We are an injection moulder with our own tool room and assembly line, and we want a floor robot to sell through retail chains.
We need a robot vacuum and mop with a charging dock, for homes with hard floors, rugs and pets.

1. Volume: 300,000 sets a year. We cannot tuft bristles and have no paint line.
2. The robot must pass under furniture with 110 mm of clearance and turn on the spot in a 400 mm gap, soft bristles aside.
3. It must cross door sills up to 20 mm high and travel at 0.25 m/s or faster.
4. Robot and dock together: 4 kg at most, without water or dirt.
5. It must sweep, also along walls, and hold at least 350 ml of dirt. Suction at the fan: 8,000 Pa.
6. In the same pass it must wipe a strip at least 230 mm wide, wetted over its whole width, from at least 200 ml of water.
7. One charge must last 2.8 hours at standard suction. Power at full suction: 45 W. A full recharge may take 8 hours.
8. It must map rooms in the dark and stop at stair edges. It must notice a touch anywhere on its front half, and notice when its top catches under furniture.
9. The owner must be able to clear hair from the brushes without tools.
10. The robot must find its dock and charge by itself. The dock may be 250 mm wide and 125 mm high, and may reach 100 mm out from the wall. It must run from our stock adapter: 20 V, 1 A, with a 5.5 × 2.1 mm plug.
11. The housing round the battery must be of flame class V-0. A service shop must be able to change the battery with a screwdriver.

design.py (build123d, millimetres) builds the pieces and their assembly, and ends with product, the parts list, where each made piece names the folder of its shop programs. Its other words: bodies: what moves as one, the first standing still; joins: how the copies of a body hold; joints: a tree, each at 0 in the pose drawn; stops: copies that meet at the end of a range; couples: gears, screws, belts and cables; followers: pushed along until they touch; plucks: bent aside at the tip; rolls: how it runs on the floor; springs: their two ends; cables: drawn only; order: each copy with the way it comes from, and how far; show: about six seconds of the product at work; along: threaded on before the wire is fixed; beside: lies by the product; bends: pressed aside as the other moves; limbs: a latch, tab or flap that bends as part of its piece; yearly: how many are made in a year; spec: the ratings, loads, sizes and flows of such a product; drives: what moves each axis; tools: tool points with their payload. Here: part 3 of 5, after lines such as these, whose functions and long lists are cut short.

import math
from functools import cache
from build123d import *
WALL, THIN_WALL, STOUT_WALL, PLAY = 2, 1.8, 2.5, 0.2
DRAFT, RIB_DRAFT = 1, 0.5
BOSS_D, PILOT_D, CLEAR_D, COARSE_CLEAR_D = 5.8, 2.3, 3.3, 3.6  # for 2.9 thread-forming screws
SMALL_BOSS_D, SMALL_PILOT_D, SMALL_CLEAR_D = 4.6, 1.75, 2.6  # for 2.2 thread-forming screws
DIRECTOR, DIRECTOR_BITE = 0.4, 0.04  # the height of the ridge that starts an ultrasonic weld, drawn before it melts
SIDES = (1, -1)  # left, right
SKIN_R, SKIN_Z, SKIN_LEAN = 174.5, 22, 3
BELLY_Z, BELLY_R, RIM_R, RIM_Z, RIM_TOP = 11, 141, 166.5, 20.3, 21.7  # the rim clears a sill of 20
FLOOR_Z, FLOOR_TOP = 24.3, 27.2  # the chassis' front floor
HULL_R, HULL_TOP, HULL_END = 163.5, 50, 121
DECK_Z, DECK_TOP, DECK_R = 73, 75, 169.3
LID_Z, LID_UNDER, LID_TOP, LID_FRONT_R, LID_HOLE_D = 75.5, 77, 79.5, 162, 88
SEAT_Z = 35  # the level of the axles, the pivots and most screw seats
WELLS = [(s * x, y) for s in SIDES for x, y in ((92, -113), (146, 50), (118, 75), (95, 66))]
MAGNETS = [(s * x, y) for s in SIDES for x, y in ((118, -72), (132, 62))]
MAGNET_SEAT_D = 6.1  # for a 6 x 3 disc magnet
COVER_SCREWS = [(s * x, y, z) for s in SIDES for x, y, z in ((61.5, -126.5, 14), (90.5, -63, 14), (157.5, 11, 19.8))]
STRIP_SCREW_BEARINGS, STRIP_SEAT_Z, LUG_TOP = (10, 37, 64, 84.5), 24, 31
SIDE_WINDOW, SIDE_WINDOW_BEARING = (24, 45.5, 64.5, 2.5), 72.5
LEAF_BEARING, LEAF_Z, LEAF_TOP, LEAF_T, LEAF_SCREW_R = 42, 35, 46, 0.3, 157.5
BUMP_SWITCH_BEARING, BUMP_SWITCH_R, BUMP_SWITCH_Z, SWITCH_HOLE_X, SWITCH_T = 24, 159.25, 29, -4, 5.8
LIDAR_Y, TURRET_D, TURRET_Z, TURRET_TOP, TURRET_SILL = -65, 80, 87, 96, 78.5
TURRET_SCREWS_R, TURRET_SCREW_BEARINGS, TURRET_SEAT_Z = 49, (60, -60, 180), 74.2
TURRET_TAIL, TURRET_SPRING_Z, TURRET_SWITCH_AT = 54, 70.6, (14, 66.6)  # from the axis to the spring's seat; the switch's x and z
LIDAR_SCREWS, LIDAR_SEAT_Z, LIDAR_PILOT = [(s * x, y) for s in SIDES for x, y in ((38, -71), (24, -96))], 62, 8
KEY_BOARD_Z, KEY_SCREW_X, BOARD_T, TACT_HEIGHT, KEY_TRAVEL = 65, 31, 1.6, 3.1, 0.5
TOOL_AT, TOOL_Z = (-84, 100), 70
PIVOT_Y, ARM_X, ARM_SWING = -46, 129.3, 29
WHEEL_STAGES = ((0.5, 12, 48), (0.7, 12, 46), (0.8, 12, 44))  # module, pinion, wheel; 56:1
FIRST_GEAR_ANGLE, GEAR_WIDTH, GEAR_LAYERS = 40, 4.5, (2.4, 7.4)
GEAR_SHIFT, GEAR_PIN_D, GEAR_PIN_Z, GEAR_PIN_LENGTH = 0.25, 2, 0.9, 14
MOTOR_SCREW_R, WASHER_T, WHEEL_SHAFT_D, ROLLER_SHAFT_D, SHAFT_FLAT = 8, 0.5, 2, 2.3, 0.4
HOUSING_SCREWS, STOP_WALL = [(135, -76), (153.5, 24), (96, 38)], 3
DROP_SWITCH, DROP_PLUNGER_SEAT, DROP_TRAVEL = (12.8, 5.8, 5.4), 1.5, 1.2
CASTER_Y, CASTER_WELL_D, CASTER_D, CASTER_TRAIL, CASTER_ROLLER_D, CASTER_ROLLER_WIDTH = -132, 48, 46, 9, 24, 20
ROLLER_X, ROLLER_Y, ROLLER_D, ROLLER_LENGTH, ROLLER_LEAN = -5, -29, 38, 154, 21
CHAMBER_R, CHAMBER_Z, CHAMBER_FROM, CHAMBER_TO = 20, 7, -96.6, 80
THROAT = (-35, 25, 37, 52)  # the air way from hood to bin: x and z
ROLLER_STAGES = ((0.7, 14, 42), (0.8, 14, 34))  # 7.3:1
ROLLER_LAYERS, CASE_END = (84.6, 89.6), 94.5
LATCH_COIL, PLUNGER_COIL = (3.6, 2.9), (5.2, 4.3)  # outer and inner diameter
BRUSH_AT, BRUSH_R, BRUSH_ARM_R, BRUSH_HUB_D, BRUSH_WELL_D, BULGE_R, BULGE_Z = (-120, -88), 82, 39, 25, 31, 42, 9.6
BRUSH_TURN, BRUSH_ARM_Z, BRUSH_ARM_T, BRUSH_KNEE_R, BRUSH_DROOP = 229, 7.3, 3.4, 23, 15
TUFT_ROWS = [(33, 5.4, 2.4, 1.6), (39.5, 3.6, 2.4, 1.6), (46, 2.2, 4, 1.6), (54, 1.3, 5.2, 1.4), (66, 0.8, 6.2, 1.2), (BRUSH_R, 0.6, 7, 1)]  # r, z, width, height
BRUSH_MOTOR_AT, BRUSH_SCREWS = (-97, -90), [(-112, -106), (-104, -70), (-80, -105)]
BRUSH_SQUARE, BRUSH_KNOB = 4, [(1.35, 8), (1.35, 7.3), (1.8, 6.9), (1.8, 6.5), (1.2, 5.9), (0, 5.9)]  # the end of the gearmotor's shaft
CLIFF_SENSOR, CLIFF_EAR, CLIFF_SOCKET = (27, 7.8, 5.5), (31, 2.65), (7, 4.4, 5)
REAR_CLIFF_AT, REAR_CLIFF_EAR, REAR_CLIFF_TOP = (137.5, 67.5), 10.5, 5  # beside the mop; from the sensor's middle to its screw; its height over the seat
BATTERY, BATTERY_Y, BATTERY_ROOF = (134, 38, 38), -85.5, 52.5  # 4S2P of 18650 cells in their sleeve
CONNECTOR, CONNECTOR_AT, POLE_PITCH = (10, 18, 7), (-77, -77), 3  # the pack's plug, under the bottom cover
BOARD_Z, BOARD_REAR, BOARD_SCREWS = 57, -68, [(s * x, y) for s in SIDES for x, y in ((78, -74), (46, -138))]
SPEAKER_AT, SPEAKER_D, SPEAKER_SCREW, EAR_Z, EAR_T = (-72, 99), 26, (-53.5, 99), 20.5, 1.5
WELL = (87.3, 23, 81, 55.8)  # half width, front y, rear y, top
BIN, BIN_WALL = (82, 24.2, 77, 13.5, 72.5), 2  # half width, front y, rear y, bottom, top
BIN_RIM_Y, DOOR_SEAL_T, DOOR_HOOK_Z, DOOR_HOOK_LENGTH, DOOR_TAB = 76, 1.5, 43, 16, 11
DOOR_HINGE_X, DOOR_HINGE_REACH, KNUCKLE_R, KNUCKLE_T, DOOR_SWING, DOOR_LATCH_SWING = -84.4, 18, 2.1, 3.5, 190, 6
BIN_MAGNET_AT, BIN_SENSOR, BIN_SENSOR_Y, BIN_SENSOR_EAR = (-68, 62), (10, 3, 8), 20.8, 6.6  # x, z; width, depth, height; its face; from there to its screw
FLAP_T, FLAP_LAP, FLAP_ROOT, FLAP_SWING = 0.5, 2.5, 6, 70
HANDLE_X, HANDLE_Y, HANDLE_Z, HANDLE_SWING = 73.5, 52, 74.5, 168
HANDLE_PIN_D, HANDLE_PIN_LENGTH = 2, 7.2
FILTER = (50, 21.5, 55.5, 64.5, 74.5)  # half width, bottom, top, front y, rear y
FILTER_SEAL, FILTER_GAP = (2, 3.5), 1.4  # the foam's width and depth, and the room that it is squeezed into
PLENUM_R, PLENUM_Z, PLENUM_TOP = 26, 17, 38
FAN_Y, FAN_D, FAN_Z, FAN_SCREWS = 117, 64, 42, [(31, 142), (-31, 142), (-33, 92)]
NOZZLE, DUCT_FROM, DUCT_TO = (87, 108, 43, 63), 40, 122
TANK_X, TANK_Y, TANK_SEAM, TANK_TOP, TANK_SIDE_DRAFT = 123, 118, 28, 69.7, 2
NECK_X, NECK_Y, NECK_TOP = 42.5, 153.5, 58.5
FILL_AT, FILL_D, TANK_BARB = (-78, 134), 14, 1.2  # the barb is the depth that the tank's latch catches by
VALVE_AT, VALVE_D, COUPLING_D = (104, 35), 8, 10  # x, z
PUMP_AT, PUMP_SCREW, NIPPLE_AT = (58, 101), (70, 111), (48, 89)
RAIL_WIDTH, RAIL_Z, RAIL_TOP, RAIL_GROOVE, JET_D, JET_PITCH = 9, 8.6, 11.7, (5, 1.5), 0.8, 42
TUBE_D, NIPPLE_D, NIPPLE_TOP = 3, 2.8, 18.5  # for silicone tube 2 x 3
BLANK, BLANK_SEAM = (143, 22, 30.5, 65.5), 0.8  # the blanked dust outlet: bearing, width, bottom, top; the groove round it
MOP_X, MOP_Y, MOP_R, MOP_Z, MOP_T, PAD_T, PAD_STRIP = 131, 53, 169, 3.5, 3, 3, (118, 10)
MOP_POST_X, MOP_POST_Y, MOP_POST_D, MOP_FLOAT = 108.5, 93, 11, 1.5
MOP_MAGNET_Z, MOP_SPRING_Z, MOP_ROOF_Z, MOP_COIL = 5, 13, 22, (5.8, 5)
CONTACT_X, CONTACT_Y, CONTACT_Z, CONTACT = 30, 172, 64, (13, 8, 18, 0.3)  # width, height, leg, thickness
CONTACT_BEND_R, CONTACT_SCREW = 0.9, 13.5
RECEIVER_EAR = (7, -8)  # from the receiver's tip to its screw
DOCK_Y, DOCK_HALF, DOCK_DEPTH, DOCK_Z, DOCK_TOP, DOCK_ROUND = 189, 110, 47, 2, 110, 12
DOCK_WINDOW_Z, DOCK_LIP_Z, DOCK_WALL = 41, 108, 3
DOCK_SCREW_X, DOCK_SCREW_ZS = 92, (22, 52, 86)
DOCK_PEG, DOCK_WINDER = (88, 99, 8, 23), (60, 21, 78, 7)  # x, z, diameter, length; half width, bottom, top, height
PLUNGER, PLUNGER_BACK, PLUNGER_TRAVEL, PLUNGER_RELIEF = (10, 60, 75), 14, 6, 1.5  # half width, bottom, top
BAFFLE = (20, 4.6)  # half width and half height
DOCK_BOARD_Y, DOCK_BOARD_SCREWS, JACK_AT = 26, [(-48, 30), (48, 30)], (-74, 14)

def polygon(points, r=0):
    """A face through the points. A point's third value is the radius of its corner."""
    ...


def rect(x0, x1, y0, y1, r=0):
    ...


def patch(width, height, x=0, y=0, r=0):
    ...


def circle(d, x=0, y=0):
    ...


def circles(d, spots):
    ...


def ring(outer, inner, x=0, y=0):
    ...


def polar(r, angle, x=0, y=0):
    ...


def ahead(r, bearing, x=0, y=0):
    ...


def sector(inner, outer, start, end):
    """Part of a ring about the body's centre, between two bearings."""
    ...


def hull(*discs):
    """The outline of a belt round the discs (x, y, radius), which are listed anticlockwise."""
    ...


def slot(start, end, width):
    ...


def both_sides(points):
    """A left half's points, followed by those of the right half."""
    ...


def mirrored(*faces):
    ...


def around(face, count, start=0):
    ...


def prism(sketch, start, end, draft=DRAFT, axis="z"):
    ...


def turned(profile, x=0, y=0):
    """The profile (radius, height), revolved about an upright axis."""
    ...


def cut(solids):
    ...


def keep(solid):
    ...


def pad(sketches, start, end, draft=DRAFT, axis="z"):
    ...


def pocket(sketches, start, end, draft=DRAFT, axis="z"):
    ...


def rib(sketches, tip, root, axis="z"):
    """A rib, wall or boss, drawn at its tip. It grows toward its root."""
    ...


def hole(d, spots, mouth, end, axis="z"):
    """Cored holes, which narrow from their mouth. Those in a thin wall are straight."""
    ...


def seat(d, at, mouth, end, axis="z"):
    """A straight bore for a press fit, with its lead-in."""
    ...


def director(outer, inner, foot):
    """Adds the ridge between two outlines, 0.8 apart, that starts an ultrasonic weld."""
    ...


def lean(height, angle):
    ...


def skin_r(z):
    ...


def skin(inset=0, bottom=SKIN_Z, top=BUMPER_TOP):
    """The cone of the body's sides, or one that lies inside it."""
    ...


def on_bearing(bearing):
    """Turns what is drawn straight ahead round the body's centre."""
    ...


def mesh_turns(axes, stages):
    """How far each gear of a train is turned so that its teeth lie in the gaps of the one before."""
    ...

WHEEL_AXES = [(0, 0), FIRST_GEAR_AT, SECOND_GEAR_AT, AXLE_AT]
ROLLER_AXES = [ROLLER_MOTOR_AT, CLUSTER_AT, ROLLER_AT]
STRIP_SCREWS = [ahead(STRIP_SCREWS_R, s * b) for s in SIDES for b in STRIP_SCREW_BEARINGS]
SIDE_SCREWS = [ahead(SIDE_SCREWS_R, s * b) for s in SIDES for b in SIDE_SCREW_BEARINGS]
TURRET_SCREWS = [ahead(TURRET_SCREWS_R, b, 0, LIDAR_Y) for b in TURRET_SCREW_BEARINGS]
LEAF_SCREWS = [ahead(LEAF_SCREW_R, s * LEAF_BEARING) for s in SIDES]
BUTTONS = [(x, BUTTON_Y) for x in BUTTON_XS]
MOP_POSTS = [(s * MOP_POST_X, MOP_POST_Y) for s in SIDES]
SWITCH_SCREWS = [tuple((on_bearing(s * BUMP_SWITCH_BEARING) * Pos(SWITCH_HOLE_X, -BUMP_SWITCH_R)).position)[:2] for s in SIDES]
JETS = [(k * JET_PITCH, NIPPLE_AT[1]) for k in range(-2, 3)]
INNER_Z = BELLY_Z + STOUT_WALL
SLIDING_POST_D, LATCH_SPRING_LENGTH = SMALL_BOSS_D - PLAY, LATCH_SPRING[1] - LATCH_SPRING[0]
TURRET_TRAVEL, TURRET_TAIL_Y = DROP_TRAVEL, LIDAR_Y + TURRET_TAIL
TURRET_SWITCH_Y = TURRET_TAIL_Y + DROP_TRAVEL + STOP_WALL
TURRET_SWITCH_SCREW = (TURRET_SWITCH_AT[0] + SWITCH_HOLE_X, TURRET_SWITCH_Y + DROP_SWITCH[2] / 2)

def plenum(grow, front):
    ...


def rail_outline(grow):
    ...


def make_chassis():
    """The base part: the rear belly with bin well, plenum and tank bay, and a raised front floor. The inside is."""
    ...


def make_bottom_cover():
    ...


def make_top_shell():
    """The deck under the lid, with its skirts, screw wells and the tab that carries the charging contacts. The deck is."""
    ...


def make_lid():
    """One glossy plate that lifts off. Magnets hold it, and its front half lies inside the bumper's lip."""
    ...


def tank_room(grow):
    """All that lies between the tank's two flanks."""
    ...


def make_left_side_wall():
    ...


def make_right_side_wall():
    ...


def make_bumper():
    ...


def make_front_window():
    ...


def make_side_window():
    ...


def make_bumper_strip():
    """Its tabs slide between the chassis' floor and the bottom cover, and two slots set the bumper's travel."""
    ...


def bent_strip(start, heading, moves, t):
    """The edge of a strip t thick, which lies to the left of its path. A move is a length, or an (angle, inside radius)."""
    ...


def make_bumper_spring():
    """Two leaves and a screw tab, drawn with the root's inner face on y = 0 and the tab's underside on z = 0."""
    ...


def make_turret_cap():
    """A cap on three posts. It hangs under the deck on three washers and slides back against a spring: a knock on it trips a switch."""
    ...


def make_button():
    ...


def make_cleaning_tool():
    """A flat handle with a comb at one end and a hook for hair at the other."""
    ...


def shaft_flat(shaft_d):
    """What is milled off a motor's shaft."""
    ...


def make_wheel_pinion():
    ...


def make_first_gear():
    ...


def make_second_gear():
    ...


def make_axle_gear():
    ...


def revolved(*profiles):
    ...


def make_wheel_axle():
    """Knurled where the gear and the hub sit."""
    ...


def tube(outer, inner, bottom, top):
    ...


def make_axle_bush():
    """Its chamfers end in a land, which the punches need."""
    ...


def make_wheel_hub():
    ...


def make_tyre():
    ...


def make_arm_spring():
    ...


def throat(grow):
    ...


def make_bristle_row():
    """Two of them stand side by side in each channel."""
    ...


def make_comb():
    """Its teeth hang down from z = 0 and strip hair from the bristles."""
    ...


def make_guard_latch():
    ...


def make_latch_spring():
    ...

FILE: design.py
BELLOWS_FOLDS = ((ROLLER_Y + CHAMBER_R + THIN_WALL + 0.5, 0), (-1, 0), (3, 3), (7, 0), (11, 3), (15, 0), (WELL[1] + 0.5, 0), (BIN[1] + 0.4, 1.6))  # y, swelling


def bellows_tube(grow):
    return Solid.make_loft([Pos(0, y) * (Plane.XZ * throat(grow + swell)).outer_wire() for y, swell in BELLOWS_FOLDS], ruled=True)


@cache
def make_bellows():
    """It is stretched over the hood's spigot. Its flanges sit on either side of the bin well's wall, and its flared lip presses on the bin."""
    with BuildPart() as bellows:
        add(bellows_tube(2.6))
        pad(throat(5), WELL[1] - 0.2, WELL[1] + 0.5, 0, "y")
        pad(throat(4), WELL[1] - 3.2, WELL[1] - 2, 0, "y")
        cut(bellows_tube(1.4))
    return bellows.part


# Side brush

def make_brush_hub():
    """The hard core, with the square socket for the gearmotor's shaft."""
    with BuildPart() as hub:
        pad(circle(16), 8, 10, 0)
        pad(circle(8.6), 10, 20, DRAFT)
        pocket(patch(BRUSH_SQUARE + 0.3, BRUSH_SQUARE + 0.3), 20, 8, RIB_DRAFT)
    return hub.part


@cache
def make_bristle_tuft():
    with BuildPart() as tuft:
        add(Solid.make_loft([Pos(r, 0, z) * (Plane.YZ * patch(width, height, r=0.4)).outer_wire() for r, z, width, height in TUFT_ROWS], ruled=True))
    return tuft.part

@cache
def make_side_brush():
    """A rubber dome with three arms, moulded over the hub and the tufts. It snaps over the knob of the shaft."""
    r = BRUSH_HUB_D / 2
    side = bent_strip((0, BRUSH_ARM_Z - BRUSH_ARM_T / 2), 0, [BRUSH_KNEE_R, (-BRUSH_DROOP, 20), BRUSH_ARM_R - BRUSH_KNEE_R], BRUSH_ARM_T)
    arm = prism(side, -5, 5, 0, "y") & prism(polygon([(9, -3.4), (20, -2.6), (BRUSH_ARM_R, -2.2), (BRUSH_ARM_R, 2.2), (20, 2.6), (9, 3.4)]), 0, 12, 0)
    inserts = [make_brush_hub(), *around(make_bristle_tuft(), 3)]
    with BuildPart() as brush:
        add([turned([(0, 4.6), (r - 0.5, 4.6, 3), (r, BRUSH_ARM_Z), (r - 0.5, 12), (4, 12), (4, 8), *BRUSH_KNOB]), *around(arm, 3)])
        cut(inserts)
    return brush.part


# Bin and air way

def bin_section(grow):
    half, _, _, bottom, top = BIN
    return rect(-half - grow, half + grow, bottom - grow, top + grow, 4.5 + grow)


def handle_pin_holes():
    return [prism(circle(HANDLE_PIN_D - 0.012, HANDLE_Y, HANDLE_Z), s * (HANDLE_X - 5), s * 130, 0, "x") for s in SIDES]


def door_pin_holes(d, reach):
    """The bores of the door's two hinge pins, from so far above and below the door's middle."""
    return [prism(circle(d, DOOR_HINGE_X, BIN_RIM_Y), DOOR_HOOK_Z + s * reach, DOOR_HOOK_Z + s * 80, 0) for s in SIDES]


def bin_pin_holes():
    return door_pin_holes(HANDLE_PIN_D - 0.012, DOOR_HINGE_REACH - 5)


@cache
def make_bin():
    half, front, rear, _, top = BIN
    lug = circle(2 * KNUCKLE_R, DOOR_HINGE_X, BIN_RIM_Y) + polygon([(DOOR_HINGE_X - KNUCKLE_R, BIN_RIM_Y), (DOOR_HINGE_X - 1.5, BIN_RIM_Y - 6), (0.5 - half, BIN_RIM_Y - 9), (0.5 - half, BIN_RIM_Y)])
    with BuildPart() as box:
        pad(bin_section(0), BIN_RIM_Y, front, DRAFT, "y")
        rib(mirrored(rect(HANDLE_X - 3.4, HANDLE_X - 0.4, top - 1.5, HANDLE_Z + 2.1)), HANDLE_Y - 4, BIN_RIM_Y, "y")
        pad(rect(half - 1, half + 1, DOOR_HOOK_Z - 8, DOOR_HOOK_Z + 8), BIN_RIM_Y, rear - DOOR_HOOK_LENGTH + 0.05, RIB_DRAFT, "y")
        for s in SIDES:
            z = DOOR_HOOK_Z + s * (DOOR_HINGE_REACH - 1.8)
            add(prism(lug, z - 2, z + 2, 0) & prism(rect(-90, -70, z - 1.6, z + 1.6), BIN_RIM_Y + 3, BIN_RIM_Y - 10, RIB_DRAFT, "y"))
        pocket(bin_section(-BIN_WALL), BIN_RIM_Y, front + BIN_WALL, DRAFT, "y")
        pocket(throat(0), front, front + BIN_WALL, 0, "y")
        rib(circle(MAGNET_SEAT_D + 3.2, *BIN_MAGNET_AT), front + 4.6, front + BIN_WALL, "y")
        seat(MAGNET_SEAT_D, BIN_MAGNET_AT, front, front + 3, "y")
        cut(handle_pin_holes() + bin_pin_holes())
    return box.part


def filter_outline(grow):
    return rect(-FILTER[0] - grow, FILTER[0] + grow, FILTER[1] - grow, FILTER[2] + grow, 1 + grow)


def door_window():
    """The room behind the latch's barb."""
    half, _, rear, _, _ = BIN
    return prism(rect(half - 0.15, half + 1.35, DOOR_HOOK_Z - 7.5, DOOR_HOOK_Z + 7.5), rear + WALL, rear - DOOR_HOOK_LENGTH, RIB_DRAFT, "y")


def door_eyes():
    return door_pin_holes(HANDLE_PIN_D + PLAY, DOOR_HINGE_REACH - 1)


@cache
def make_bin_door():
    """It carries the filter and swings on two pins. A latch draws it against its seal, and a thumb under the latch's tab lets it go."""
    half, _, rear, _, _ = BIN
    barb = rear - DOOR_HOOK_LENGTH
    tip = barb - DOOR_TAB
    hook = polygon([(half + 0.1, rear), (half + 2.8, rear), (half + 3, barb - 3), (half + 4.6, barb - 5.5), (half + 4.5, tip), (half + 3.2, tip), (half + 3.1, barb - 5.8),
                    (half + 0.1, barb - 0.4)])
    knuckle = circle(2 * KNUCKLE_R, DOOR_HINGE_X, BIN_RIM_Y) + polygon([(DOOR_HINGE_X - KNUCKLE_R, BIN_RIM_Y), (DOOR_HINGE_X + KNUCKLE_R, BIN_RIM_Y), (DOOR_HINGE_X + KNUCKLE_R, rear),
                                                                        (1 - half, rear), (1 - half, rear + WALL), (DOOR_HINGE_X - KNUCKLE_R + 0.1, rear + WALL)])
    with BuildPart() as door:
        pad([bin_section(0), rect(0, half + 2.8, DOOR_HOOK_Z - 11, DOOR_HOOK_Z + 11, 1)], rear, rear + WALL, 0, "y")
        pad((bin_section(-BIN_WALL - 0.2) - bin_section(-BIN_WALL - 1.45)) & rect(12 - half, half, 0, 90), rear, rear - 3, 0, "y")
        rib(filter_outline(FILTER_GAP + 1.35) - filter_outline(FILTER_GAP + 0.04), FILTER[3] + 3, rear, "y")
        pad([patch(1.2, 14, x, 46) for x in (-36, -12, 12, 36)], rear, FILTER[4], 0, "y")
        add(prism(hook, DOOR_HOOK_Z - 8, DOOR_HOOK_Z + 8, 0) & prism(patch(200, 14, 0, DOOR_HOOK_Z), rear, tip, RIB_DRAFT, "y"))
        for s in SIDES:
            pad(knuckle, DOOR_HOOK_Z + s * DOOR_HINGE_REACH, DOOR_HOOK_Z + s * (DOOR_HINGE_REACH + KNUCKLE_T), 0)
        cut([door_window(), *door_eyes()])
        pocket([patch(8.6, 16, x, 28.5, 1) for x in (-20.4, -10.2, 0, 10.2, 20.4)], rear, rear + WALL, 0, "y")
    return door.part


def handle_eyes():
    return [prism(circle(HANDLE_PIN_D + PLAY, HANDLE_Y, HANDLE_Z), s * (HANDLE_X - 1), s * 130, 0, "x") for s in SIDES]


def make_bin_handle():
    front, half = BIN[1] + 3, 2.1
    with BuildPart() as handle:
        pad(rect(-HANDLE_X - 3.5, HANDLE_X + 3.5, front, HANDLE_Y, 3) - rect(-HANDLE_X, HANDLE_X, front + 8, 90, 2), HANDLE_Z - half, HANDLE_Z + half, DRAFT)
        add([prism(circle(2 * half, HANDLE_Y, HANDLE_Z) + rect(HANDLE_Y - 4, HANDLE_Y, HANDLE_Z - half, HANDLE_Z + half), s * HANDLE_X, s * (HANDLE_X + 3.5), 0, "x") for s in SIDES])
        pocket(rect(-HANDLE_X + 2, HANDLE_X - 2, front + 1.6, front + 6.4, 1), HANDLE_Z - half, HANDLE_Z, 0)
        pad(mirrored(patch(6, 1.2, HANDLE_X - 12, front + 0.9)), HANDLE_Z - half, BIN[4] - lean(BIN_RIM_Y - front - 1.5, DRAFT), 0)  # it rests on these
        cut(handle_eyes())
    return handle.part


HANDLE_PIN_PROFILE = [(0, -HANDLE_PIN_LENGTH), (HANDLE_PIN_D / 2 - 0.3, -HANDLE_PIN_LENGTH), (HANDLE_PIN_D / 2, 0.5 - HANDLE_PIN_LENGTH), (HANDLE_PIN_D / 2, 0),
                      (1.7, 0), (1.7, 0.5), (1.4, 0.8), (0, 0.8)]


def make_handle_pin():
    """Knurled where it sits in the bin's lug."""
    return revolved(HANDLE_PIN_PROFILE)


def make_filter():
    half, bottom, top, front, rear = FILTER
    pleats = [(2 - half + 4 * k, (front + 0.5, rear - 2)[k % 2]) for k in range(25)]
    with BuildPart() as pack:
        pad(filter_outline(0) - filter_outline(-0.9) + (rect(-half + 0.5, half - 0.5, bottom + 0.5, top - 0.5) - rect(2 - half, half - 2, bottom + 2, top - 2)), front, rear, 0, "y")
        pad(polygon(pleats + [(x, y + 1.5) for x, y in pleats[::-1]]), bottom + 1, top - 1, 0)
        pad(rect(-8, 8, top - 1.5, top), front, front - 7, 0, "y")  # the tab that it is pulled out by
    return pack.part


def flat(sketch, thickness):
    with BuildPart() as sheet:
        pad(sketch, 0, thickness, 0)
    return sheet.part


def make_door_seal():
    return flat(bin_section(0) - bin_section(-BIN_WALL), DOOR_SEAL_T)


def make_filter_seal():
    return flat(filter_outline(FILTER_SEAL[0]) - filter_outline(0), FILTER_SEAL[1])


def make_bin_flap():
    """It hangs over the inlet inside the bin. The air lifts it, and it falls shut when the fan stops."""
    x0, x1, z0, z1 = THROAT
    return flat(rect(x0 - FLAP_LAP, x1 + FLAP_LAP, z0 - FLAP_LAP, z1 + FLAP_LAP + FLAP_ROOT, 3), FLAP_T)


def make_bin_gasket():
    return flat(patch(64, 28, r=3) - patch(52, 18, r=1), 3)


def make_fan_gasket():
    return flat(ring(50, 31), 3)


MUFFLER_T = 10


def duct_section(grow):
    y0, y1, z0, z1 = NOZZLE
    return rect(y0 - grow, y1 + grow, z0 - grow, z1 + grow, 3 + grow)


def make_muffler():
    return flat(patch(NOZZLE[1] - NOZZLE[0] + 4, NOZZLE[3] - NOZZLE[2] + 4, r=5), MUFFLER_T)


@cache
def make_fan_seat():
    """It closes the plenum, and fills the notch in the bin well above it."""
    top = PLENUM_TOP + WALL
    with BuildPart() as seat:
        pad(plenum(WALL + 1, WELL[2] + 2.4) + [slot((0, FAN_Y), p, 7.4) for p in FAN_SCREWS] + rect(0.3 - PLENUM_R, PLENUM_R - 0.3, WELL[2] + 0.2, FAN_Y), PLENUM_TOP, top, 0)
        pad(rect(0.3 - PLENUM_R, PLENUM_R - 0.3, WELL[2] + 0.2, WELL[2] + 2.1), top, WELL[3], RIB_DRAFT)
        pad(circles(6.4, FAN_SCREWS), top, FAN_Z + WALL, DRAFT)
        pocket(circle(30, 0, FAN_Y) - [patch(32, 1.6, 0, FAN_Y), patch(1.6, 32, 0, FAN_Y)], PLENUM_TOP, top, 0)  # the cross keeps fingers off the impeller
        hole(CLEAR_D + 0.1, FAN_SCREWS, FAN_Z + WALL, PLENUM_TOP)
    return seat.part


def make_fan_duct():
    with BuildPart() as duct:
        pad(duct_section(1.5), DUCT_FROM, DUCT_TO, -DRAFT, "x")
        pocket(duct_section(-0.05), DUCT_FROM, DUCT_TO, -DRAFT, "x")
    return duct.part


# Tank and mop

def tank_body(inset, bottom, top):
    """The tank's outside, or the room in it. It wraps round the fan."""
    front = prism(rect(-200, 200, TANK_Y + inset, 200), SKIN_Z, DECK_TOP, RIB_DRAFT)
    notch = prism(rect(-NECK_X - inset, NECK_X + inset, 60, NECK_Y + inset, 1 + inset), SKIN_Z, DECK_TOP, -RIB_DRAFT)
    step = prism(rect(-NECK_X - 1.5 - inset, NECK_X + 1.5 + inset, 60, 200), NECK_TOP - inset, DECK_TOP, -DRAFT)
    return (skin(inset, bottom, top) & tank_room(-inset) & front) - notch - step


def valve_hole():
    return prism(circle(VALVE_D + 0.1, *VALVE_AT), TANK_Y - 40, TANK_Y + 3, 0, "y")


def blank_seam():
    bearing, width, bottom, top = BLANK
    x = ahead(SKIN_R, bearing)[0] - 4
    outer, inner = (rect(x - width / 2 - 2 + d, x + width / 2 + 2 - d, bottom + d, top - d, 2.5 - d) for d in (0, BLANK_SEAM))
    return prism(outer - inner, 100, 220, 0, "y") - skin(0.6)


@cache
def make_tank():
    with BuildPart() as tank:
        add(tank_body(0, TANK_SEAM, TANK_TOP))
        cut(tank_body(THIN_WALL, TANK_SEAM, TANK_TOP - THIN_WALL))
        pad(circle(FILL_D + 11, *FILL_AT), TANK_TOP - 1, TANK_TOP - 3.8)
        hole(FILL_D + 7.5, [FILL_AT], TANK_TOP, TANK_TOP - WALL)
        hole(FILL_D, [FILL_AT], TANK_TOP - WALL, TANK_TOP - 3.8)
        cut([valve_hole(), blank_seam()])
    return tank.part


TUNNEL_X, TUNNEL_Z, TANK_LATCH_Y = 28, 26, (155, 160)
TANK_TAB_EDGE = 0.9  # the latch's tab thins toward its edge, so that it lifts further under the tunnel's roof


@cache
def make_tank_base():
    """Its tongue locates the tank for the ultrasonic weld, whose horn bears on its underside. The latch lies in a tunnel under its middle."""
    floor, rim = SKIN_Z + THIN_WALL, TANK_SEAM - DIRECTOR
    with BuildPart() as base:
        add([tank_body(0, SKIN_Z, rim), tank_body(THIN_WALL + 0.1, TANK_SEAM - 1, TANK_SEAM + 1.5)])
        director(*(tank_body(inset, SKIN_Z, rim).faces().sort_by(Axis.Z)[-1].translate((0, 0, -rim)) for inset in (0.5, 1.3)), rim)
        cut(prism(tank_body(THIN_WALL + 1.2, SKIN_Z, TANK_SEAM + 1.5).faces().sort_by(Axis.Z)[-1].translate((0, 0, -TANK_SEAM - 1.5)), TANK_SEAM + 1.5, floor, DRAFT)
            - prism(rect(-TUNNEL_X - THIN_WALL, TUNNEL_X + THIN_WALL, 100, 200), SKIN_Z, TUNNEL_Z + THIN_WALL))
        pocket(rect(-TUNNEL_X, TUNNEL_X, 100, 200), SKIN_Z, TUNNEL_Z, 3 * DRAFT)
    return base.part


def make_tank_latch():
    """A bar that springs between two welded feet. Its barb drops behind the belly's rim."""
    front, rear = TANK_LATCH_Y
    half, top, catch = TUNNEL_X - 0.6, SKIN_Z + 1.5, RIM_R - STOUT_WALL - 0.2
    with BuildPart() as latch:
        pad([rect(-half, half, front, rear), rect(-6, 6, rear - 1, 171), sector(SKIN_R - 4.5, SKIN_R - 0.2, 171.2, 188.8)], SKIN_Z, top, 0)
        pad(mirrored(rect(half - 3, half, front, rear)), top, TUNNEL_Z, 0)
        pad(polygon([(catch - 3.6, SKIN_Z), (catch - 0.4, RIM_TOP - TANK_BARB), (catch, RIM_TOP - TANK_BARB), (catch, SKIN_Z)]), -5, 5, 0, "x")
        pocket(polygon([(RIM_R, top), (SKIN_R, top), (SKIN_R, SKIN_Z + TANK_TAB_EDGE)]), -TUNNEL_X, TUNNEL_X, 0, "x")
    return latch.part


def make_fill_plug():
    """A pinhole in its middle lets air into the tank as the water goes out."""
    r, neck, vent = FILL_D / 2, TANK_TOP - WALL, 0.4
    return revolved([(vent, TANK_TOP), (r + 3, TANK_TOP), (r + 3, neck), (r + 0.35, neck), (r + 0.35, neck - 2), (r + 0.8, neck - 2.2), (r - 0.3, neck - 4),
                     (r - 1.6, neck - 4), (r - 1.8, neck), (vent, neck)])


def make_water_coupling():
    """A grommet in the tank bay's wall. The tank's valve plugs into one end and the pump's tube into the other."""
    r = COUPLING_D / 2
    return revolved([(2.6, 0), (r + 1.5, 0), (r + 1.5, 0.7), (r, 0.7), (r, 3.2), (r + 0.5, 3.3), (r - 1.2, 5.4), (r - 1.5, 8), (1.3, 8), (1.35, 4), (2.1, 4), (2.1, 0.6)])


def mop_outline(inset, front):
    return (circle(2 * (MOP_R - inset)) & polygon(both_sides([(MOP_X - inset, front, 12), (MOP_X - inset, 200)])))


MOP_TOP = MOP_Z + MOP_T
MOP_POST_TOP = MOP_ROOF_Z + WALL + MOP_FLOAT


def make_water_rail():
    """Welded under the belly, it closes a channel from the pump to five jets. They are narrow enough to share each stroke evenly."""
    width, depth = RAIL_GROOVE
    rim = RAIL_TOP - DIRECTOR
    with BuildPart() as rail:
        pad(rail_outline(0), RAIL_Z, rim, 0)
        director(rail_outline(-0.6), rail_outline(-1.4), rim)
        pocket(slot(JETS[0], JETS[-1], width), rim, rim - depth, 0)
        hole(JET_D, JETS, RAIL_Z, rim)
    return rail.part


@cache
def make_mop_plate():
    """Two pairs of magnets hold it on its sprung posts, whose feet stand in its rings. The five jets wet the pad through its windows."""
    with BuildPart() as plate:
        pad(mop_outline(0, MOP_Y), MOP_Z, MOP_TOP + 0.7, 12)
        pocket(mop_outline(2.4, MOP_Y + 2.4), MOP_TOP + 0.7, MOP_TOP, 12)
        pad([ring(MOP_POST_D + 3.6, MOP_POST_D + 0.3, *p) for p in MOP_POSTS], MOP_TOP, BELLY_Z - MOP_FLOAT, 5)
        hole(MAGNET_SEAT_D, MOP_POSTS, MOP_TOP, MOP_MAGNET_Z)
        pocket(circles(9, JETS), MOP_TOP, MOP_Z, 20)
    return plate.part


def make_mop_post():
    """It slides in a sleeve of the belly. A spring presses it down, and a washer on its stem keeps it in."""
    r, stem, seat_r, magnet = MOP_POST_D / 2, SLIDING_POST_D / 2, MAGNET_SEAT_D / 2, MOP_MAGNET_Z + 3.1
    with BuildPart() as post:
        add(turned([(0, magnet + 3), (seat_r, magnet + 3), (seat_r, magnet), (seat_r + 0.5, MOP_TOP), (r, MOP_TOP), (r - 0.1, MOP_SPRING_Z + 4), (r - 1.5, MOP_SPRING_Z + 4),
                    (r - 1.6, MOP_SPRING_Z), (stem + 0.12, MOP_SPRING_Z), (stem, MOP_POST_TOP), (0, MOP_POST_TOP)]))
        hole(SMALL_PILOT_D, [(0, 0)], MOP_POST_TOP, MOP_SPRING_Z + 2)
    return post.part


def make_mop_spring():
    return revolved(tube(*MOP_COIL, 0, MOP_ROOF_Z - MOP_SPRING_Z))


def make_mop_pad():
    return flat(mop_outline(1, MOP_Y + PAD_STRIP[1] - 1), PAD_T)


def make_pad_strip():
    return flat(rect(-PAD_STRIP[0], PAD_STRIP[0], MOP_Y - 0.5, MOP_Y + PAD_STRIP[1] - 1, 1), 2)


def make_hook_tape():
    return flat(patch(60, 20), MOP_Z - PAD_T)


# Charging contacts and dock

def make_charging_contact():
    """A bent strip: its face looks along +y from y = 0, and its leg lies on z = 0."""
    width, height, leg, t = CONTACT
    with BuildPart() as contact:
        pad(bent_strip((-leg, 0), 0, [leg - CONTACT_BEND_R, (90, CONTACT_BEND_R), height - CONTACT_BEND_R - t], t), -width / 2, width / 2, 0, "x")
        hole(SMALL_CLEAR_D, [(0, -CONTACT_SCREW)], 0, t)
    return contact.part


def dock_plan(inset):
    half = DOCK_HALF - inset
    return polygon(both_sides([(half, inset, DOCK_ROUND - inset), (half, DOCK_ROUND + 9)]))


DOCK_SCREWS = [(s * DOCK_SCREW_X, z) for s in SIDES for z in DOCK_SCREW_ZS]
PLUNGER_Z = sum(PLUNGER[1:]) / 2
DOCK_SEAT_Y = DOCK_ROUND + 2


@cache
def make_dock_shell():
    peg_x, peg_z, peg_d, peg_length = DOCK_PEG
    winder_x, winder_bottom, winder_top, winder_height = DOCK_WINDER
    pegs, back = [(s * peg_x, peg_z) for s in SIDES], DOCK_DEPTH - DOCK_WALL

    def box(inset):
        solid = prism(rect(inset - DOCK_HALF, DOCK_HALF - inset, DOCK_Z + inset, DOCK_TOP - inset), DOCK_ROUND, DOCK_DEPTH - inset, RIB_DRAFT, "y")
        return solid.fillet(5 - inset, [e for e in solid.edges() if e.center().Y > back - 2 and abs(e.center().X) > 100])

    with BuildPart() as shell:
        add(box(0))
        pad(rect(-winder_x, winder_x, winder_bottom, winder_top, 8), DOCK_DEPTH, DOCK_DEPTH + winder_height, 8, "y")
        pad(circles(peg_d, pegs), DOCK_DEPTH, DOCK_DEPTH + peg_length, DRAFT, "y")
        add(prism(rect(-120, 120, DOCK_LIP_Z, DOCK_TOP), DOCK_ROUND, 0, RIB_DRAFT, "y") & prism(dock_plan(0), DOCK_LIP_Z - 1, DOCK_TOP + 1, 0))
        cut(box(DOCK_WALL))
        pocket(rect(DOCK_WALL - winder_x, winder_x - DOCK_WALL, winder_bottom + DOCK_WALL, winder_top - DOCK_WALL, 5), back, back + winder_height, 6, "y")
        pocket(circles(peg_d - 3.4, pegs), back, back + peg_length + 1, DRAFT, "y")
        pad(circles(10, DOCK_SCREWS), back, DOCK_SEAT_Y, DRAFT, "y")
        rib(circles(BOSS_D - 0.4, DOCK_BOARD_SCREWS), DOCK_BOARD_Y + BOARD_T, back + winder_height, "y")
        rib([ring(9, 6, s * CONTACT_X, PLUNGER_Z) for s in SIDES], PLUNGER_BACK + PLUNGER_TRAVEL, back + winder_height, "y")  # guide the springs and stop the plungers
        pad(mirrored(rect(DOCK_HALF - 7, DOCK_HALF - 1, DOCK_Z + 1, DOCK_Z + 14)), back, back - 10, DRAFT, "y")
        pocket(mirrored(rect(DOCK_HALF - 5, DOCK_HALF + 3, DOCK_Z + 3.5, DOCK_Z + 12, 2)), DOCK_DEPTH, back - 8, DRAFT, "y")  # the cord's notch
        pocket(circles(7.3, DOCK_SCREWS), DOCK_DEPTH, DOCK_SEAT_Y + WALL, DRAFT, "y")
        hole(CLEAR_D, DOCK_SCREWS, DOCK_SEAT_Y, DOCK_SEAT_Y + WALL, "y")
        hole(PILOT_D, DOCK_BOARD_SCREWS, DOCK_BOARD_Y + BOARD_T, back, "y")
        hole(8.2, [JACK_AT], back, DOCK_DEPTH, "y")
    return shell.part


def dock_face(bottom, top, floor):
    """Adds a panel of the dock's front, with its screw bosses."""
    spots = [p for p in DOCK_SCREWS if bottom < p[1] < top]
    add(prism(dock_plan(0), bottom, top, 0) - (prism(dock_plan(DOCK_WALL), bottom, top, 0) & prism(rect(-120, 120, floor, DOCK_TOP), DOCK_ROUND + 1, 0, DRAFT, "y")))
    keep(prism(rect(-120, 120, bottom, top), DOCK_ROUND, -1, RIB_DRAFT, "y"))
    rib(circles(BOSS_D, spots), DOCK_SEAT_Y, 1, "y")
    hole(PILOT_D, spots, DOCK_SEAT_Y, DOCK_WALL, "y")


def plunger_section(grow, x=0):
    half, bottom, top = PLUNGER
    return rect(x - half - grow, x + half + grow, bottom - grow, top + grow)


def baffle_outline(grow):
    return patch(2 * (BAFFLE[0] + grow), 2 * (BAFFLE[1] + grow), 0, BEAM_Z, 1 + grow)


def make_beam_baffle():
    """Three black shafts from the emitters to the window: the side beams end 8 degrees past the middle, and the middle one is that wide each way."""
    half, high = BAFFLE[0] - THIN_WALL, BAFFLE[1] - THIN_WALL
    shafts = [rect(-2.4, 2.4, BEAM_Z - high, BEAM_Z + high), *mirrored(rect(BEAM_XS[2] - 2.7, half, BEAM_Z - high, BEAM_Z + high))]
    with BuildPart() as baffle:
        pad(baffle_outline(0), DOCK_WALL, DOCK_BOARD_Y - 0.1, RIB_DRAFT, "y")
        pocket(shafts, DOCK_WALL, DOCK_BOARD_Y, RIB_DRAFT, "y")
    return baffle.part


@cache
def make_dock_window():
    with BuildPart() as pane:
        dock_face(DOCK_WINDOW_Z, DOCK_LIP_Z, 0)
        rib([plunger_section(1.7, s * CONTACT_X) for s in SIDES], DOCK_ROUND, 1, "y")
        rib(baffle_outline(1.4) - baffle_outline(0.15), DOCK_WALL + 3, 1, "y")  # locates the baffle
        pocket([plunger_section(0.35, s * CONTACT_X) for s in SIDES], DOCK_ROUND, -1, RIB_DRAFT, "y")
    return pane.part


def make_dock_front():
    with BuildPart() as front:
        dock_face(DOCK_Z, DOCK_WINDOW_Z, DOCK_Z + STOUT_WALL)
    return front.part


PLUNGER_NOSE = CONTACT_Y + 2 * CONTACT[3] - DOCK_Y


def make_contact_plunger():
    """Its shoulders stand back from the contact, which so meets the robot first when that comes in askew."""
    half, bottom, top = PLUNGER
    shoulder = PLUNGER_NOSE + PLUNGER_RELIEF
    with BuildPart() as plunger:
        pad([rect(-half, half, shoulder, PLUNGER_BACK, 1.5), rect(0.5 - CONTACT[0] / 2, CONTACT[0] / 2 - 0.5, PLUNGER_NOSE - 0.08, shoulder + 1)], bottom, top, RIB_DRAFT)
        pad(rect(-half - 2, half + 2, DOCK_ROUND, PLUNGER_BACK), bottom, top, RIB_DRAFT)  # stops it in the window
        pocket(rect(THIN_WALL - half, half - THIN_WALL, shoulder + 1.4, PLUNGER_BACK - WALL, 0.5), bottom, top - THIN_WALL, RIB_DRAFT)
        pocket(patch(CONTACT[0] + 0.6, 8, 0, PLUNGER_NOSE), bottom, CONTACT_Z + 1.2)
        pocket(patch(3, 4, 0, PLUNGER_BACK - 1), bottom, CONTACT_Z - 0.2)  # for the lead
        rib(circle(SMALL_BOSS_D, 0, PLUNGER_NOSE + CONTACT_SCREW), CONTACT_Z + CONTACT[3], top - 1)
        hole(SMALL_PILOT_D, [(0, PLUNGER_NOSE + CONTACT_SCREW)], CONTACT_Z + CONTACT[3], top - WALL)
    return plunger.part


PLUNGER_SPRING_LENGTH = DOCK_DEPTH - DOCK_WALL + DOCK_WINDER[3] - PLUNGER_BACK


def make_plunger_spring():
    return revolved(tube(*PLUNGER_COIL, 0, PLUNGER_SPRING_LENGTH))


# Circuit boards

MAIN_BOARD_OUTLINE = both_sides([(32, -107, 2), (47, -95, 2), (47, BOARD_REAR, 2), (82, BOARD_REAR, 2), (82, -120, 3), (52, -146, 3)])
KEY_BOARD_SIZE, DOCK_BOARD_SIZE, DOCK_BOARD_Z = (72, 20), (110, 34), 37
MAIN_PLUGS = {  # x, y, turn. Those of battery and switch lie flat and open to the rear
    "battery": (-66.4, -73, 0), "switch": (-53.6, -73, 0), "right wheel": (-77.5, -87, 90), "side brush": (-77.5, -99, 90), "receivers": (-77.5, -108.4, 90),
    "speaker": (-70.5, -121, 0), "right cliff": (-58, -131, 0), "bumper": (-46, -128, 0), "keys": (-16, -111.5, 0), "lidar": (20, -111.5, 0),
    "turret": (30, -112, 0), "obstacle": (44, -129, 0), "left cliff": (58, -131, 0), "contacts": (77.5, -114.5, 90), "fan": (77, -102.5, 90),
    "left wheel": (77.5, -87, 90), "pump": (66.5, -72.5, 0), "roller": (55, -73, 0),
}
PEG_D, PEG_Y, FLAT_PLUG_Z = 3, -72.65, BOARD_Z + BOARD_T + 2.2  # Molex Micro-Fit 3.0, right angle
KEY_PLUG, DOCK_PLUGS, BEAM_XS, BEAM_Z = (-8.8, 6.8, 180), {"supply": (-36, -10, 0), "contacts": (30, 8, 0)}, (-8, 0, 8), 48


def make_main_board():
    return flat(polygon(MAIN_BOARD_OUTLINE) - circles(3.2, BOARD_SCREWS) - [circle(PEG_D, MAIN_PLUGS[use][0], PEG_Y) for use in ("battery", "switch")], BOARD_T)


def make_button_board():
    return flat(patch(*KEY_BOARD_SIZE, r=2) - [circle(2.5, s * KEY_SCREW_X) for s in SIDES], BOARD_T)


def make_dock_board():
    return flat(patch(*DOCK_BOARD_SIZE, r=2) - [circle(3.2, x, z - DOCK_BOARD_Z) for x, z in DOCK_BOARD_SCREWS], BOARD_T)


# Bought parts

def make_screw(d, length, head_d, head_height, point):
    with BuildPart() as screw:
        add(turned([(0, -length), (d / 2 - point / 2, -length), (d / 2, point - length), (d / 2, 0), (head_d / 2, 0), (head_d / 2, head_height * 0.55),
                    (head_d / 3, head_height), (0, head_height)]))
        pocket([patch(head_d * 0.55, d / 4), patch(d / 4, head_d * 0.55)], head_height, head_height * 0.35, 0)
    return screw.part


def make_dowel(d, length):
    edge = d / 10
    return revolved([(0, 0), (d / 2 - edge, 0), (d / 2, edge), (d / 2, length - edge), (d / 2 - edge, length), (0, length)])


def make_ring(outer, inner, height):
    return revolved(tube(outer, inner, 0, height))


def make_disc(d, height):
    return flat(circle(d), height)


def make_e_clip():
    return flat(ring(7, 3.2) - polygon([(0, -1.3), (4, -1.6), (4, 1.6), (0, 1.3)]), 0.6)


def make_motor_can(d, length, boss_d, shaft_d, board):
    """A brushed motor's can, behind its face on z = 0, with the encoder's board if it has one."""
    with BuildPart() as can:
        add(turned([(0, -length), (d / 2, -length), (d / 2, 0, 1), (boss_d / 2, 0), (boss_d / 2, 1.8), (0, 1.8)]))
        if board:
            pad(circle(d - 1), -length, -length - 1.2, 0)
        pocket(circle(d - 7), -3.2, 3 - length, 0)
        pocket(circle(shaft_d + 0.1), 2, -length - 2, 0)
        pocket(mirrored(circle(2.5, MOTOR_SCREW_R)), 0, -3, 0)
    return can.part


def make_motor_rotor(d, length, shaft_d, shaft, flat_from, board):
    """The pinion is pressed on to the end of the shaft's flat."""
    with BuildPart() as rotor:
        pad(circle(shaft_d), shaft - 0.3, -length - 3 * board + 0.2, 0)
        pad(circle(shaft_d), shaft - 0.3, shaft, 45)
        pocket(shaft_flat(shaft_d), shaft, flat_from, 0)
        pad(circle(d - 7.8), -3.4, 3.2 - length, 0)
        if board:
            pad(circle(13), -length - 1.6, -length - 3.2, 0)  # the encoder's magnet
    return rotor.part


def make_brush_gearmotor():
    top = SEAT_Z + 3
    with BuildPart() as unit:
        pad(hull((*BRUSH_AT, 11), (*BRUSH_MOTOR_AT, 13)), FLOOR_TOP, top, 0)
        pad([slot(p, ((p[0] + BRUSH_MOTOR_AT[0] - 6) / 2, (p[1] + BRUSH_MOTOR_AT[1]) / 2), 7) for p in BRUSH_SCREWS], SEAT_Z, SEAT_Z + WALL, 0)
        pad(circle(21, *BRUSH_MOTOR_AT), top, top + 24, 0)
        pad(circle(10.6, *BRUSH_AT), FLOOR_TOP, RIM_TOP, 0)
        pocket(circle(6.1, *BRUSH_AT), RIM_TOP, top - 3, 0)
        hole(CLEAR_D, BRUSH_SCREWS, SEAT_Z, SEAT_Z + WALL)
    return unit.part


def make_brush_shaft():
    with BuildPart() as shaft:
        pad(circle(6), SEAT_Z - 0.1, 20, 0)
        pad(patch(BRUSH_SQUARE, BRUSH_SQUARE), 20, 8, RIB_DRAFT)
        add(turned([(0, 8), *BRUSH_KNOB]))
    return shaft.part


def make_lidar_base():
    motor_at = (-40, LIDAR_Y + 23)
    with BuildPart() as base:
        pad(circle(64, 0, LIDAR_Y), 56, LID_Z + 0.5, 0)
        pad(hull((0, LIDAR_Y, 22), (*motor_at, 11)), 65, 70, 0)
        pad(circle(21, *motor_at), 65, 54, 0)
        pad([slot(p, (p[0] * 0.7, LIDAR_Y + (p[1] - LIDAR_Y) * 0.7), 7.4) for p in LIDAR_SCREWS], LIDAR_SEAT_Z, LIDAR_SEAT_Z + WALL, 0)
        pocket(circle(30.1, 0, LIDAR_Y), LID_Z + 0.5, 66, 0)
        hole(CLEAR_D, LIDAR_SCREWS, LIDAR_SEAT_Z, LIDAR_SEAT_Z + WALL)
    return base.part


def make_lidar_head():
    with BuildPart() as head:
        add(turned([(0, 66.1), (15, 66.1), (15, LID_UNDER - 0.4), (30, LID_UNDER - 0.4), (30, TURRET_TOP - 3.5, 2), (0, TURRET_TOP - 3.5)]))
        pocket(slot((-8, 83), (8, 83), 7), 31, 26, 0, "x")  # the laser's and the receiver's lenses
    return head.part


def make_fan_casing():
    y0, y1, z0, z1 = NOZZLE
    with BuildPart() as casing:
        add(turned([(0, FAN_Z), (FAN_D / 2, FAN_Z, 3), (FAN_D / 2, z1 + 1, 3), (19, z1 + 1), (19, z1 + 8, 1.5), (0, z1 + 8)], 0, FAN_Y))
        pad(duct_section(0), 0, DUCT_FROM + 6, 0, "x")
        pad([slot(p, (p[0] * 0.7, FAN_Y + (p[1] - FAN_Y) * 0.7), 7.4) for p in FAN_SCREWS], FAN_Z + WALL, FAN_Z + 2 * WALL, 0)
        pocket(circle(FAN_D - 4, 0, FAN_Y), FAN_Z + WALL, z1 - 1, 0)
        pocket(duct_section(-1.5), 2, DUCT_FROM + 6, 0, "x")
        hole(30, [(0, FAN_Y)], FAN_Z, FAN_Z + WALL)
        pocket(circle(24.2, 0, FAN_Y), z1 - 1, z1 + 5, 0)
        hole(CLEAR_D, FAN_SCREWS, FAN_Z + WALL, FAN_Z + 2 * WALL)
    return casing.part


def make_fan_impeller():
    top = NOZZLE[3] - 1.5
    with BuildPart() as impeller:
        pad(circle(50), top, top - 1.5, 0)
        pad(circle(24), top, top + 6.4, 0)
        pad(around(slot(polar(12, 0), polar(24, 42), 1), 9), top - 1.5, FAN_Z + 5, 0)
    return impeller.part


def make_battery():
    length, width, height = BATTERY
    with BuildPart() as pack:
        pad(rect(-width / 2, width / 2, 0, height, 9), -length / 2, length / 2, 0, "x")
    return pack.part


def make_battery_connector():
    width, length, height = CONNECTOR
    with BuildPart() as connector:
        pad(patch(width, length, r=0.5), 0, -height, 0)
        pocket([circle(2, k * POLE_PITCH, -height / 2) for k in (-1, 0, 1)], -length / 2, length / 2, 0, "y")
    return connector.part


def make_battery_pad():
    return flat(patch(90, 16, r=2), 1.5)


def make_box(width, depth, height, r=0.5):
    return flat(patch(width, depth, r=r), height)

def make_obstacle_sensor():
    """It clips on the chassis' rim, whose middle is y = 0 and whose top is z = 0."""
    with BuildPart() as sensor:
        pad(rect(-7, 7, -1.6, 4.5), -4, 11, 0)
        pocket(rect(-8, 8, -0.9, 1.25), -4, 0, 0)
        pocket(mirrored(circle(4, 3.2, 6)), -1.6, -0.6, 0, "y")
    return sensor.part


def make_cliff_sensor():
    """It hangs from z = 0. Its ears rest on the bottom cover, and its socket stands up through the floor."""
    with BuildPart() as sensor:
        pad(patch(*CLIFF_SENSOR[:2], r=0.8), 0, -CLIFF_SENSOR[2], 0)
        pad(patch(CLIFF_EAR[0], CLIFF_SENSOR[1], r=0.8), 0, -CLIFF_EAR[1], 0)
        pad(patch(*CLIFF_SOCKET[:2]), 0, CLIFF_SOCKET[2], 0)
    return sensor.part


def make_rear_cliff_sensor():
    """It looks down through the belly. Its shoulders and its ear lie on z = 0."""
    with BuildPart() as sensor:
        pad(patch(9, 14), 0, REAR_CLIFF_TOP, 0)
        pad(patch(7, 12), 0, -3, 0)
        pad(slot((3, 0), (REAR_CLIFF_EAR, 0), 5.2) - circle(SMALL_CLEAR_D, REAR_CLIFF_EAR, 0), 0, EAR_T, 0)
    return sensor.part


def make_bumper_switch():
    return flat(patch(12.8, 6.5, r=0.5) - mirrored(circle(2.4, SWITCH_HOLE_X)), SWITCH_T)


def make_drop_switch():
    with BuildPart() as switch:
        pad(patch(*DROP_SWITCH[:2]), 0, DROP_SWITCH[2], 0)
        pocket(mirrored(circle(2.4, SWITCH_HOLE_X, DROP_SWITCH[2] / 2)), -SWITCH_T, SWITCH_T, 0, "y")
        pocket(patch(3.1, 2.1, r=0.5), 0, DROP_PLUNGER_SEAT + DROP_TRAVEL + 0.2, 0)
    return switch.part


def make_switch_lever():
    tip = 22
    reach = math.sqrt((skin_r(BUMP_SWITCH_Z + 5) - STOUT_WALL) ** 2 - tip ** 2) - HULL_R
    with BuildPart() as lever:
        pad(polygon([(-6, 0), (-4, 0), (-4, -0.2), (tip, 0.2 - reach), (tip, -reach), (-4.2, -0.4), (-6, -0.2)]), 1, 5, 0)
    return lever.part


def make_receiver():
    """A holder with an ear at the level of its axis, so that it serves left and right, turned over."""
    x, y = RECEIVER_EAR
    with BuildPart() as receiver:
        pad(patch(7, 7), -1.9, -6, 0, "y")
        pad(circle(4.9), -1.9, 0, 0, "y")
        pad(slot((0, -5), (x, y), 5.2) - circle(SMALL_CLEAR_D, x, y), -EAR_T / 2, EAR_T / 2, 0)
    return receiver.part


def make_bin_sensor():
    """It looks through the wall of the bin well at the bin's magnet. Its face is y = 0, and its ear lies on z = 0."""
    width, depth, height = BIN_SENSOR
    with BuildPart() as sensor:
        pad(rect(-width / 2, width / 2, -depth, 0), 0, height, 0)
        pad(slot((0, -depth), (0, -BIN_SENSOR_EAR), 5.2) - circle(SMALL_CLEAR_D, 0, -BIN_SENSOR_EAR), 0, EAR_T, 0)
    return sensor.part


def make_speaker():
    r, ear = SPEAKER_D / 2, (SPEAKER_SCREW[0] - SPEAKER_AT[0], SPEAKER_SCREW[1] - SPEAKER_AT[1])
    with BuildPart() as speaker:
        add(turned([(0, 0), (r, 0), (r, 8), (r - 2, 8), (4, 5), (2, 6), (0, 6)]))
        pad(slot((r + 1, 0), ear, 5.6) - circle(SMALL_CLEAR_D, *ear), EAR_Z - INNER_Z, EAR_Z - INNER_Z + EAR_T, 0)
    return speaker.part


def make_pump():
    with BuildPart() as pump:
        pad(rect(-6.5, 6.5, 0, 15, 2), -20, 2, 0, "x")
        pad(rect(-6.5, 6.5, 0, 19, 2), 2, 14, 0, "x")
        pad([circle(NIPPLE_D, 0, z) for z in (6, 14)], 14, 19, 0, "x")
        ear = (PUMP_SCREW[0] - PUMP_AT[0], PUMP_SCREW[1] - PUMP_AT[1])
        pad(slot((ear[0] - 1, 5), ear, 5.2) - circle(SMALL_CLEAR_D, *ear), EAR_Z - INNER_Z, EAR_Z - INNER_Z + EAR_T, 0)
    return pump.part


def make_tank_valve():
    """It stays shut under the water's weight and opens to the pump's suction. The pick-up tube is pushed into its inner end."""
    return revolved([(1.4, -5), (VALVE_D / 2, -5), (VALVE_D / 2, 0), (2.5, 0), (2.5, 3.5), (2, 4), (1.2, 4), (1.2, -1), (1.4, -1)])


def make_rocker_switch():
    with BuildPart() as switch:
        pad(patch(21, 15), 0, 2, 0)
        pad(patch(19, 12.7), 0, -11, 0)
        pad(mirrored(patch(0.8, 4.8, 3.5)), -11, -17.1, 0)
        pad(polygon([(-8.3, 2), (8.3, 2), (8.3, 5.1), (-8.3, 3)]), -5, 5, 0, "y")
    return switch.part


def make_tact_switch():
    with BuildPart() as switch:
        pad(patch(6, 6), 0, 2.4, 0)
        pocket(circle(3.3), 2.4, TACT_HEIGHT - 1.2 - KEY_TRAVEL, 0)
    return switch.part


def make_jack():
    return revolved([(0, -13), (3.25, -13), (3.25, -8), (4, -8), (4, 0), (5, 0), (5, 2), (2.8, 2), (2.8, -7), (1, -7), (1, 1), (0, 1)])


def make_jack_nut():
    return flat(polygon([polar(7.5, 60 * k) for k in range(6)]) - circle(8), 4)


def make_foot():
    return revolved([(0, -2), (4.2, -2), (5, 0), (0, 0)])


# Places

OVER = Rot(180, 0, 0)
DOCK = Pos(0, DOCK_Y, 0)


def in_arm(side, at=(0, 0), out=0, turn=0):
    """A place in a wheel arm: at a point of the left arm's outline, so far outward of the motor's face."""
    return Location(Plane((side * ARM_X, PIVOT_Y, SEAT_Z), (0, 1, 0), (side, 0, 0))) * Pos(at[0], side * at[1], out) * Rot(0, 0, side * turn)


def along_x(x, at, turn=0):
    return Location(Plane((x, *at), (0, 1, 0), (1, 0, 0))) * Rot(0, 0, turn)


def along_y(x, y, z, way=1):
    return Location(Plane((x, y, z), (1, 0, 0), (0, way, 0)))


WHEEL_TURNS, ROLLER_TURNS = mesh_turns(WHEEL_AXES, WHEEL_STAGES), mesh_turns(ROLLER_AXES, ROLLER_STAGES)
ROLLER_ENDS = (ROLLER_X + ROLLER_LENGTH / 2, ROLLER_X - ROLLER_LENGTH / 2)
V_TURN, ROLLER_BEARING_X, ROLLER_PINION_X = 45, CHAMBER_TO - 1.8, ROLLER_LAYERS[1] - 2
WHEEL_MOTOR, ROLLER_MOTOR = (24.4, 23), (27.7, 37)  # diameter, length
HOOK_TAPES = [(-80, 72), (80, 72), (0, 145)]
COMB_ZS = (ROLLER_D + 2.6, 23.5)  # the teeth dip into the bristles and clear the blades

if __name__ == "__main__":
    screw, long_screw, small_screw = make_screw(2.9, 9.5, 5.5, 2.4, 2.3), make_screw(2.9, 16, 5.5, 2.4, 2.3), make_screw(2.2, 6.5, 4.2, 1.8, 1.8)
    motor_screw, washer, magnet = make_screw(2.5, 5, 5, 2.1, 0.3), make_ring(6, 2.7, WASHER_T), make_disc(6, 3)
    wheel_motor, wheel_rotor = make_motor_can(*WHEEL_MOTOR, 6.4, WHEEL_SHAFT_D, True), make_motor_rotor(*WHEEL_MOTOR, WHEEL_SHAFT_D, 7, GEAR_LAYERS[0], True)
    wheel_pinion, first_gear, second_gear, axle_gear = make_wheel_pinion(), make_first_gear(), make_second_gear(), make_axle_gear()
    gear_pin, axle, bush, hub, tyre, arm_spring = make_dowel(GEAR_PIN_D, GEAR_PIN_LENGTH), make_wheel_axle(), make_axle_bush(), make_wheel_hub(), make_tyre(), make_arm_spring()
    side_window, bumper_spring, button, tact_switch = make_side_window(), make_bumper_spring(), make_button(), make_tact_switch()
    comb, latch, latch_spring, bristle_row, tuft = make_comb(), make_guard_latch(), make_latch_spring(), make_bristle_row(), make_bristle_tuft()
    cliff_sensor, obstacle_sensor, receiver, drop_switch = make_cliff_sensor(), make_obstacle_sensor(), make_receiver(), make_drop_switch()
    bumper_switch, switch_lever, handle_pin, hook_tape = make_bumper_switch(), make_switch_lever(), make_handle_pin(), make_hook_tape()
    contact, plunger, plunger_spring, foot = make_charging_contact(), make_contact_plunger(), make_plunger_spring(), make_foot()
    tact_plunger, drop_plunger = make_disc(3.2, 1.2), make_box(3, 2, DROP_TRAVEL + STOP_WALL + DROP_PLUNGER_SEAT)
    switch_screw, mop_post, mop_spring = make_screw(2.2, 9.5, 4.2, 1.8, 1.8), make_mop_post(), make_mop_spring()
    rear_cliff_sensor = make_rear_cliff_sensor()
    turret_switch_place = along_y(TURRET_SWITCH_AT[0], TURRET_SWITCH_Y, TURRET_SWITCH_AT[1])
    brush_place, caster_place = Pos(*BRUSH_AT) * Rot(0, 0, BRUSH_TURN), Pos(0, CASTER_Y)

    assembly = Compound(children=[
        Location() * make_chassis(),  # Chassis-1
        Location() * make_bottom_cover(),  # Bottom cover-1
        *[Pos(*p) * OVER * screw for p in COVER_SCREWS],  # Cover screw
        Location() * make_top_shell(),  # Top shell-1
        *[Pos(*p, SEAT_Z + WALL) * screw for p in WELLS],  # Shell screw
        Location() * make_left_side_wall(),  # Left side wall-1
        Location() * make_right_side_wall(),  # Right side wall-1
        *[Pos(*p, DECK_TOP) * small_screw for p in SIDE_SCREWS],  # Deck screw
        Location() * make_lid(),  # Lid-1
        *[Pos(*p, z) * magnet for z in (LID_UNDER - 3, DECK_Z - 3.6) for p in MAGNETS],  # Magnet
        Pos(0, LIDAR_Y) * make_turret_cap(),  # Turret cap-1
        *[Pos(*p, TURRET_SEAT_Z) * washer for p in TURRET_SCREWS],  # Turret washer
        *[Pos(*p, TURRET_SEAT_Z + WASHER_T) * small_screw for p in TURRET_SCREWS],  # Turret screw
        along_y(0, TURRET_TAIL_Y, TURRET_SPRING_Z) * latch_spring,  # Turret spring-1
        turret_switch_place * drop_switch,  # Turret switch-1
        turret_switch_place * Pos(0, 0, -DROP_TRAVEL - STOP_WALL) * drop_plunger,  # Turret switch plunger-1
        Pos(*TURRET_SWITCH_SCREW, TURRET_SWITCH_AT[1] - SWITCH_T / 2) * OVER * switch_screw,  # Turret switch screw-1
        *[Pos(*p) * button for p in BUTTONS],  # Button
        Pos(*TOOL_AT, TOOL_Z) * make_cleaning_tool(),  # Cleaning tool-1

        Location() * make_bumper(),  # Bumper-1
        Location() * make_front_window(),  # Front window-1
        *[on_bearing(s * SIDE_WINDOW_BEARING) * side_window for s in SIDES],  # Side window
        Location() * make_bumper_strip(),  # Bumper strip-1
        *[Pos(*p, STRIP_SEAT_Z) * OVER * small_screw for p in STRIP_SCREWS],  # Strip screw
        *[on_bearing(s * LEAF_BEARING) * Pos(0, -HULL_R, LEAF_TOP) * bumper_spring for s in SIDES],  # Bumper spring
        *[Pos(*p, LEAF_TOP + LEAF_T) * small_screw for p in LEAF_SCREWS],  # Spring screw
        *[on_bearing(s * BUMP_SWITCH_BEARING) * Pos(0, -BUMP_SWITCH_R, BUMP_SWITCH_Z) * bumper_switch for s in SIDES],  # Bumper switch
        *[Pos(*p, BUMP_SWITCH_Z + SWITCH_T) * switch_screw for p in SWITCH_SCREWS],  # Bumper switch screw
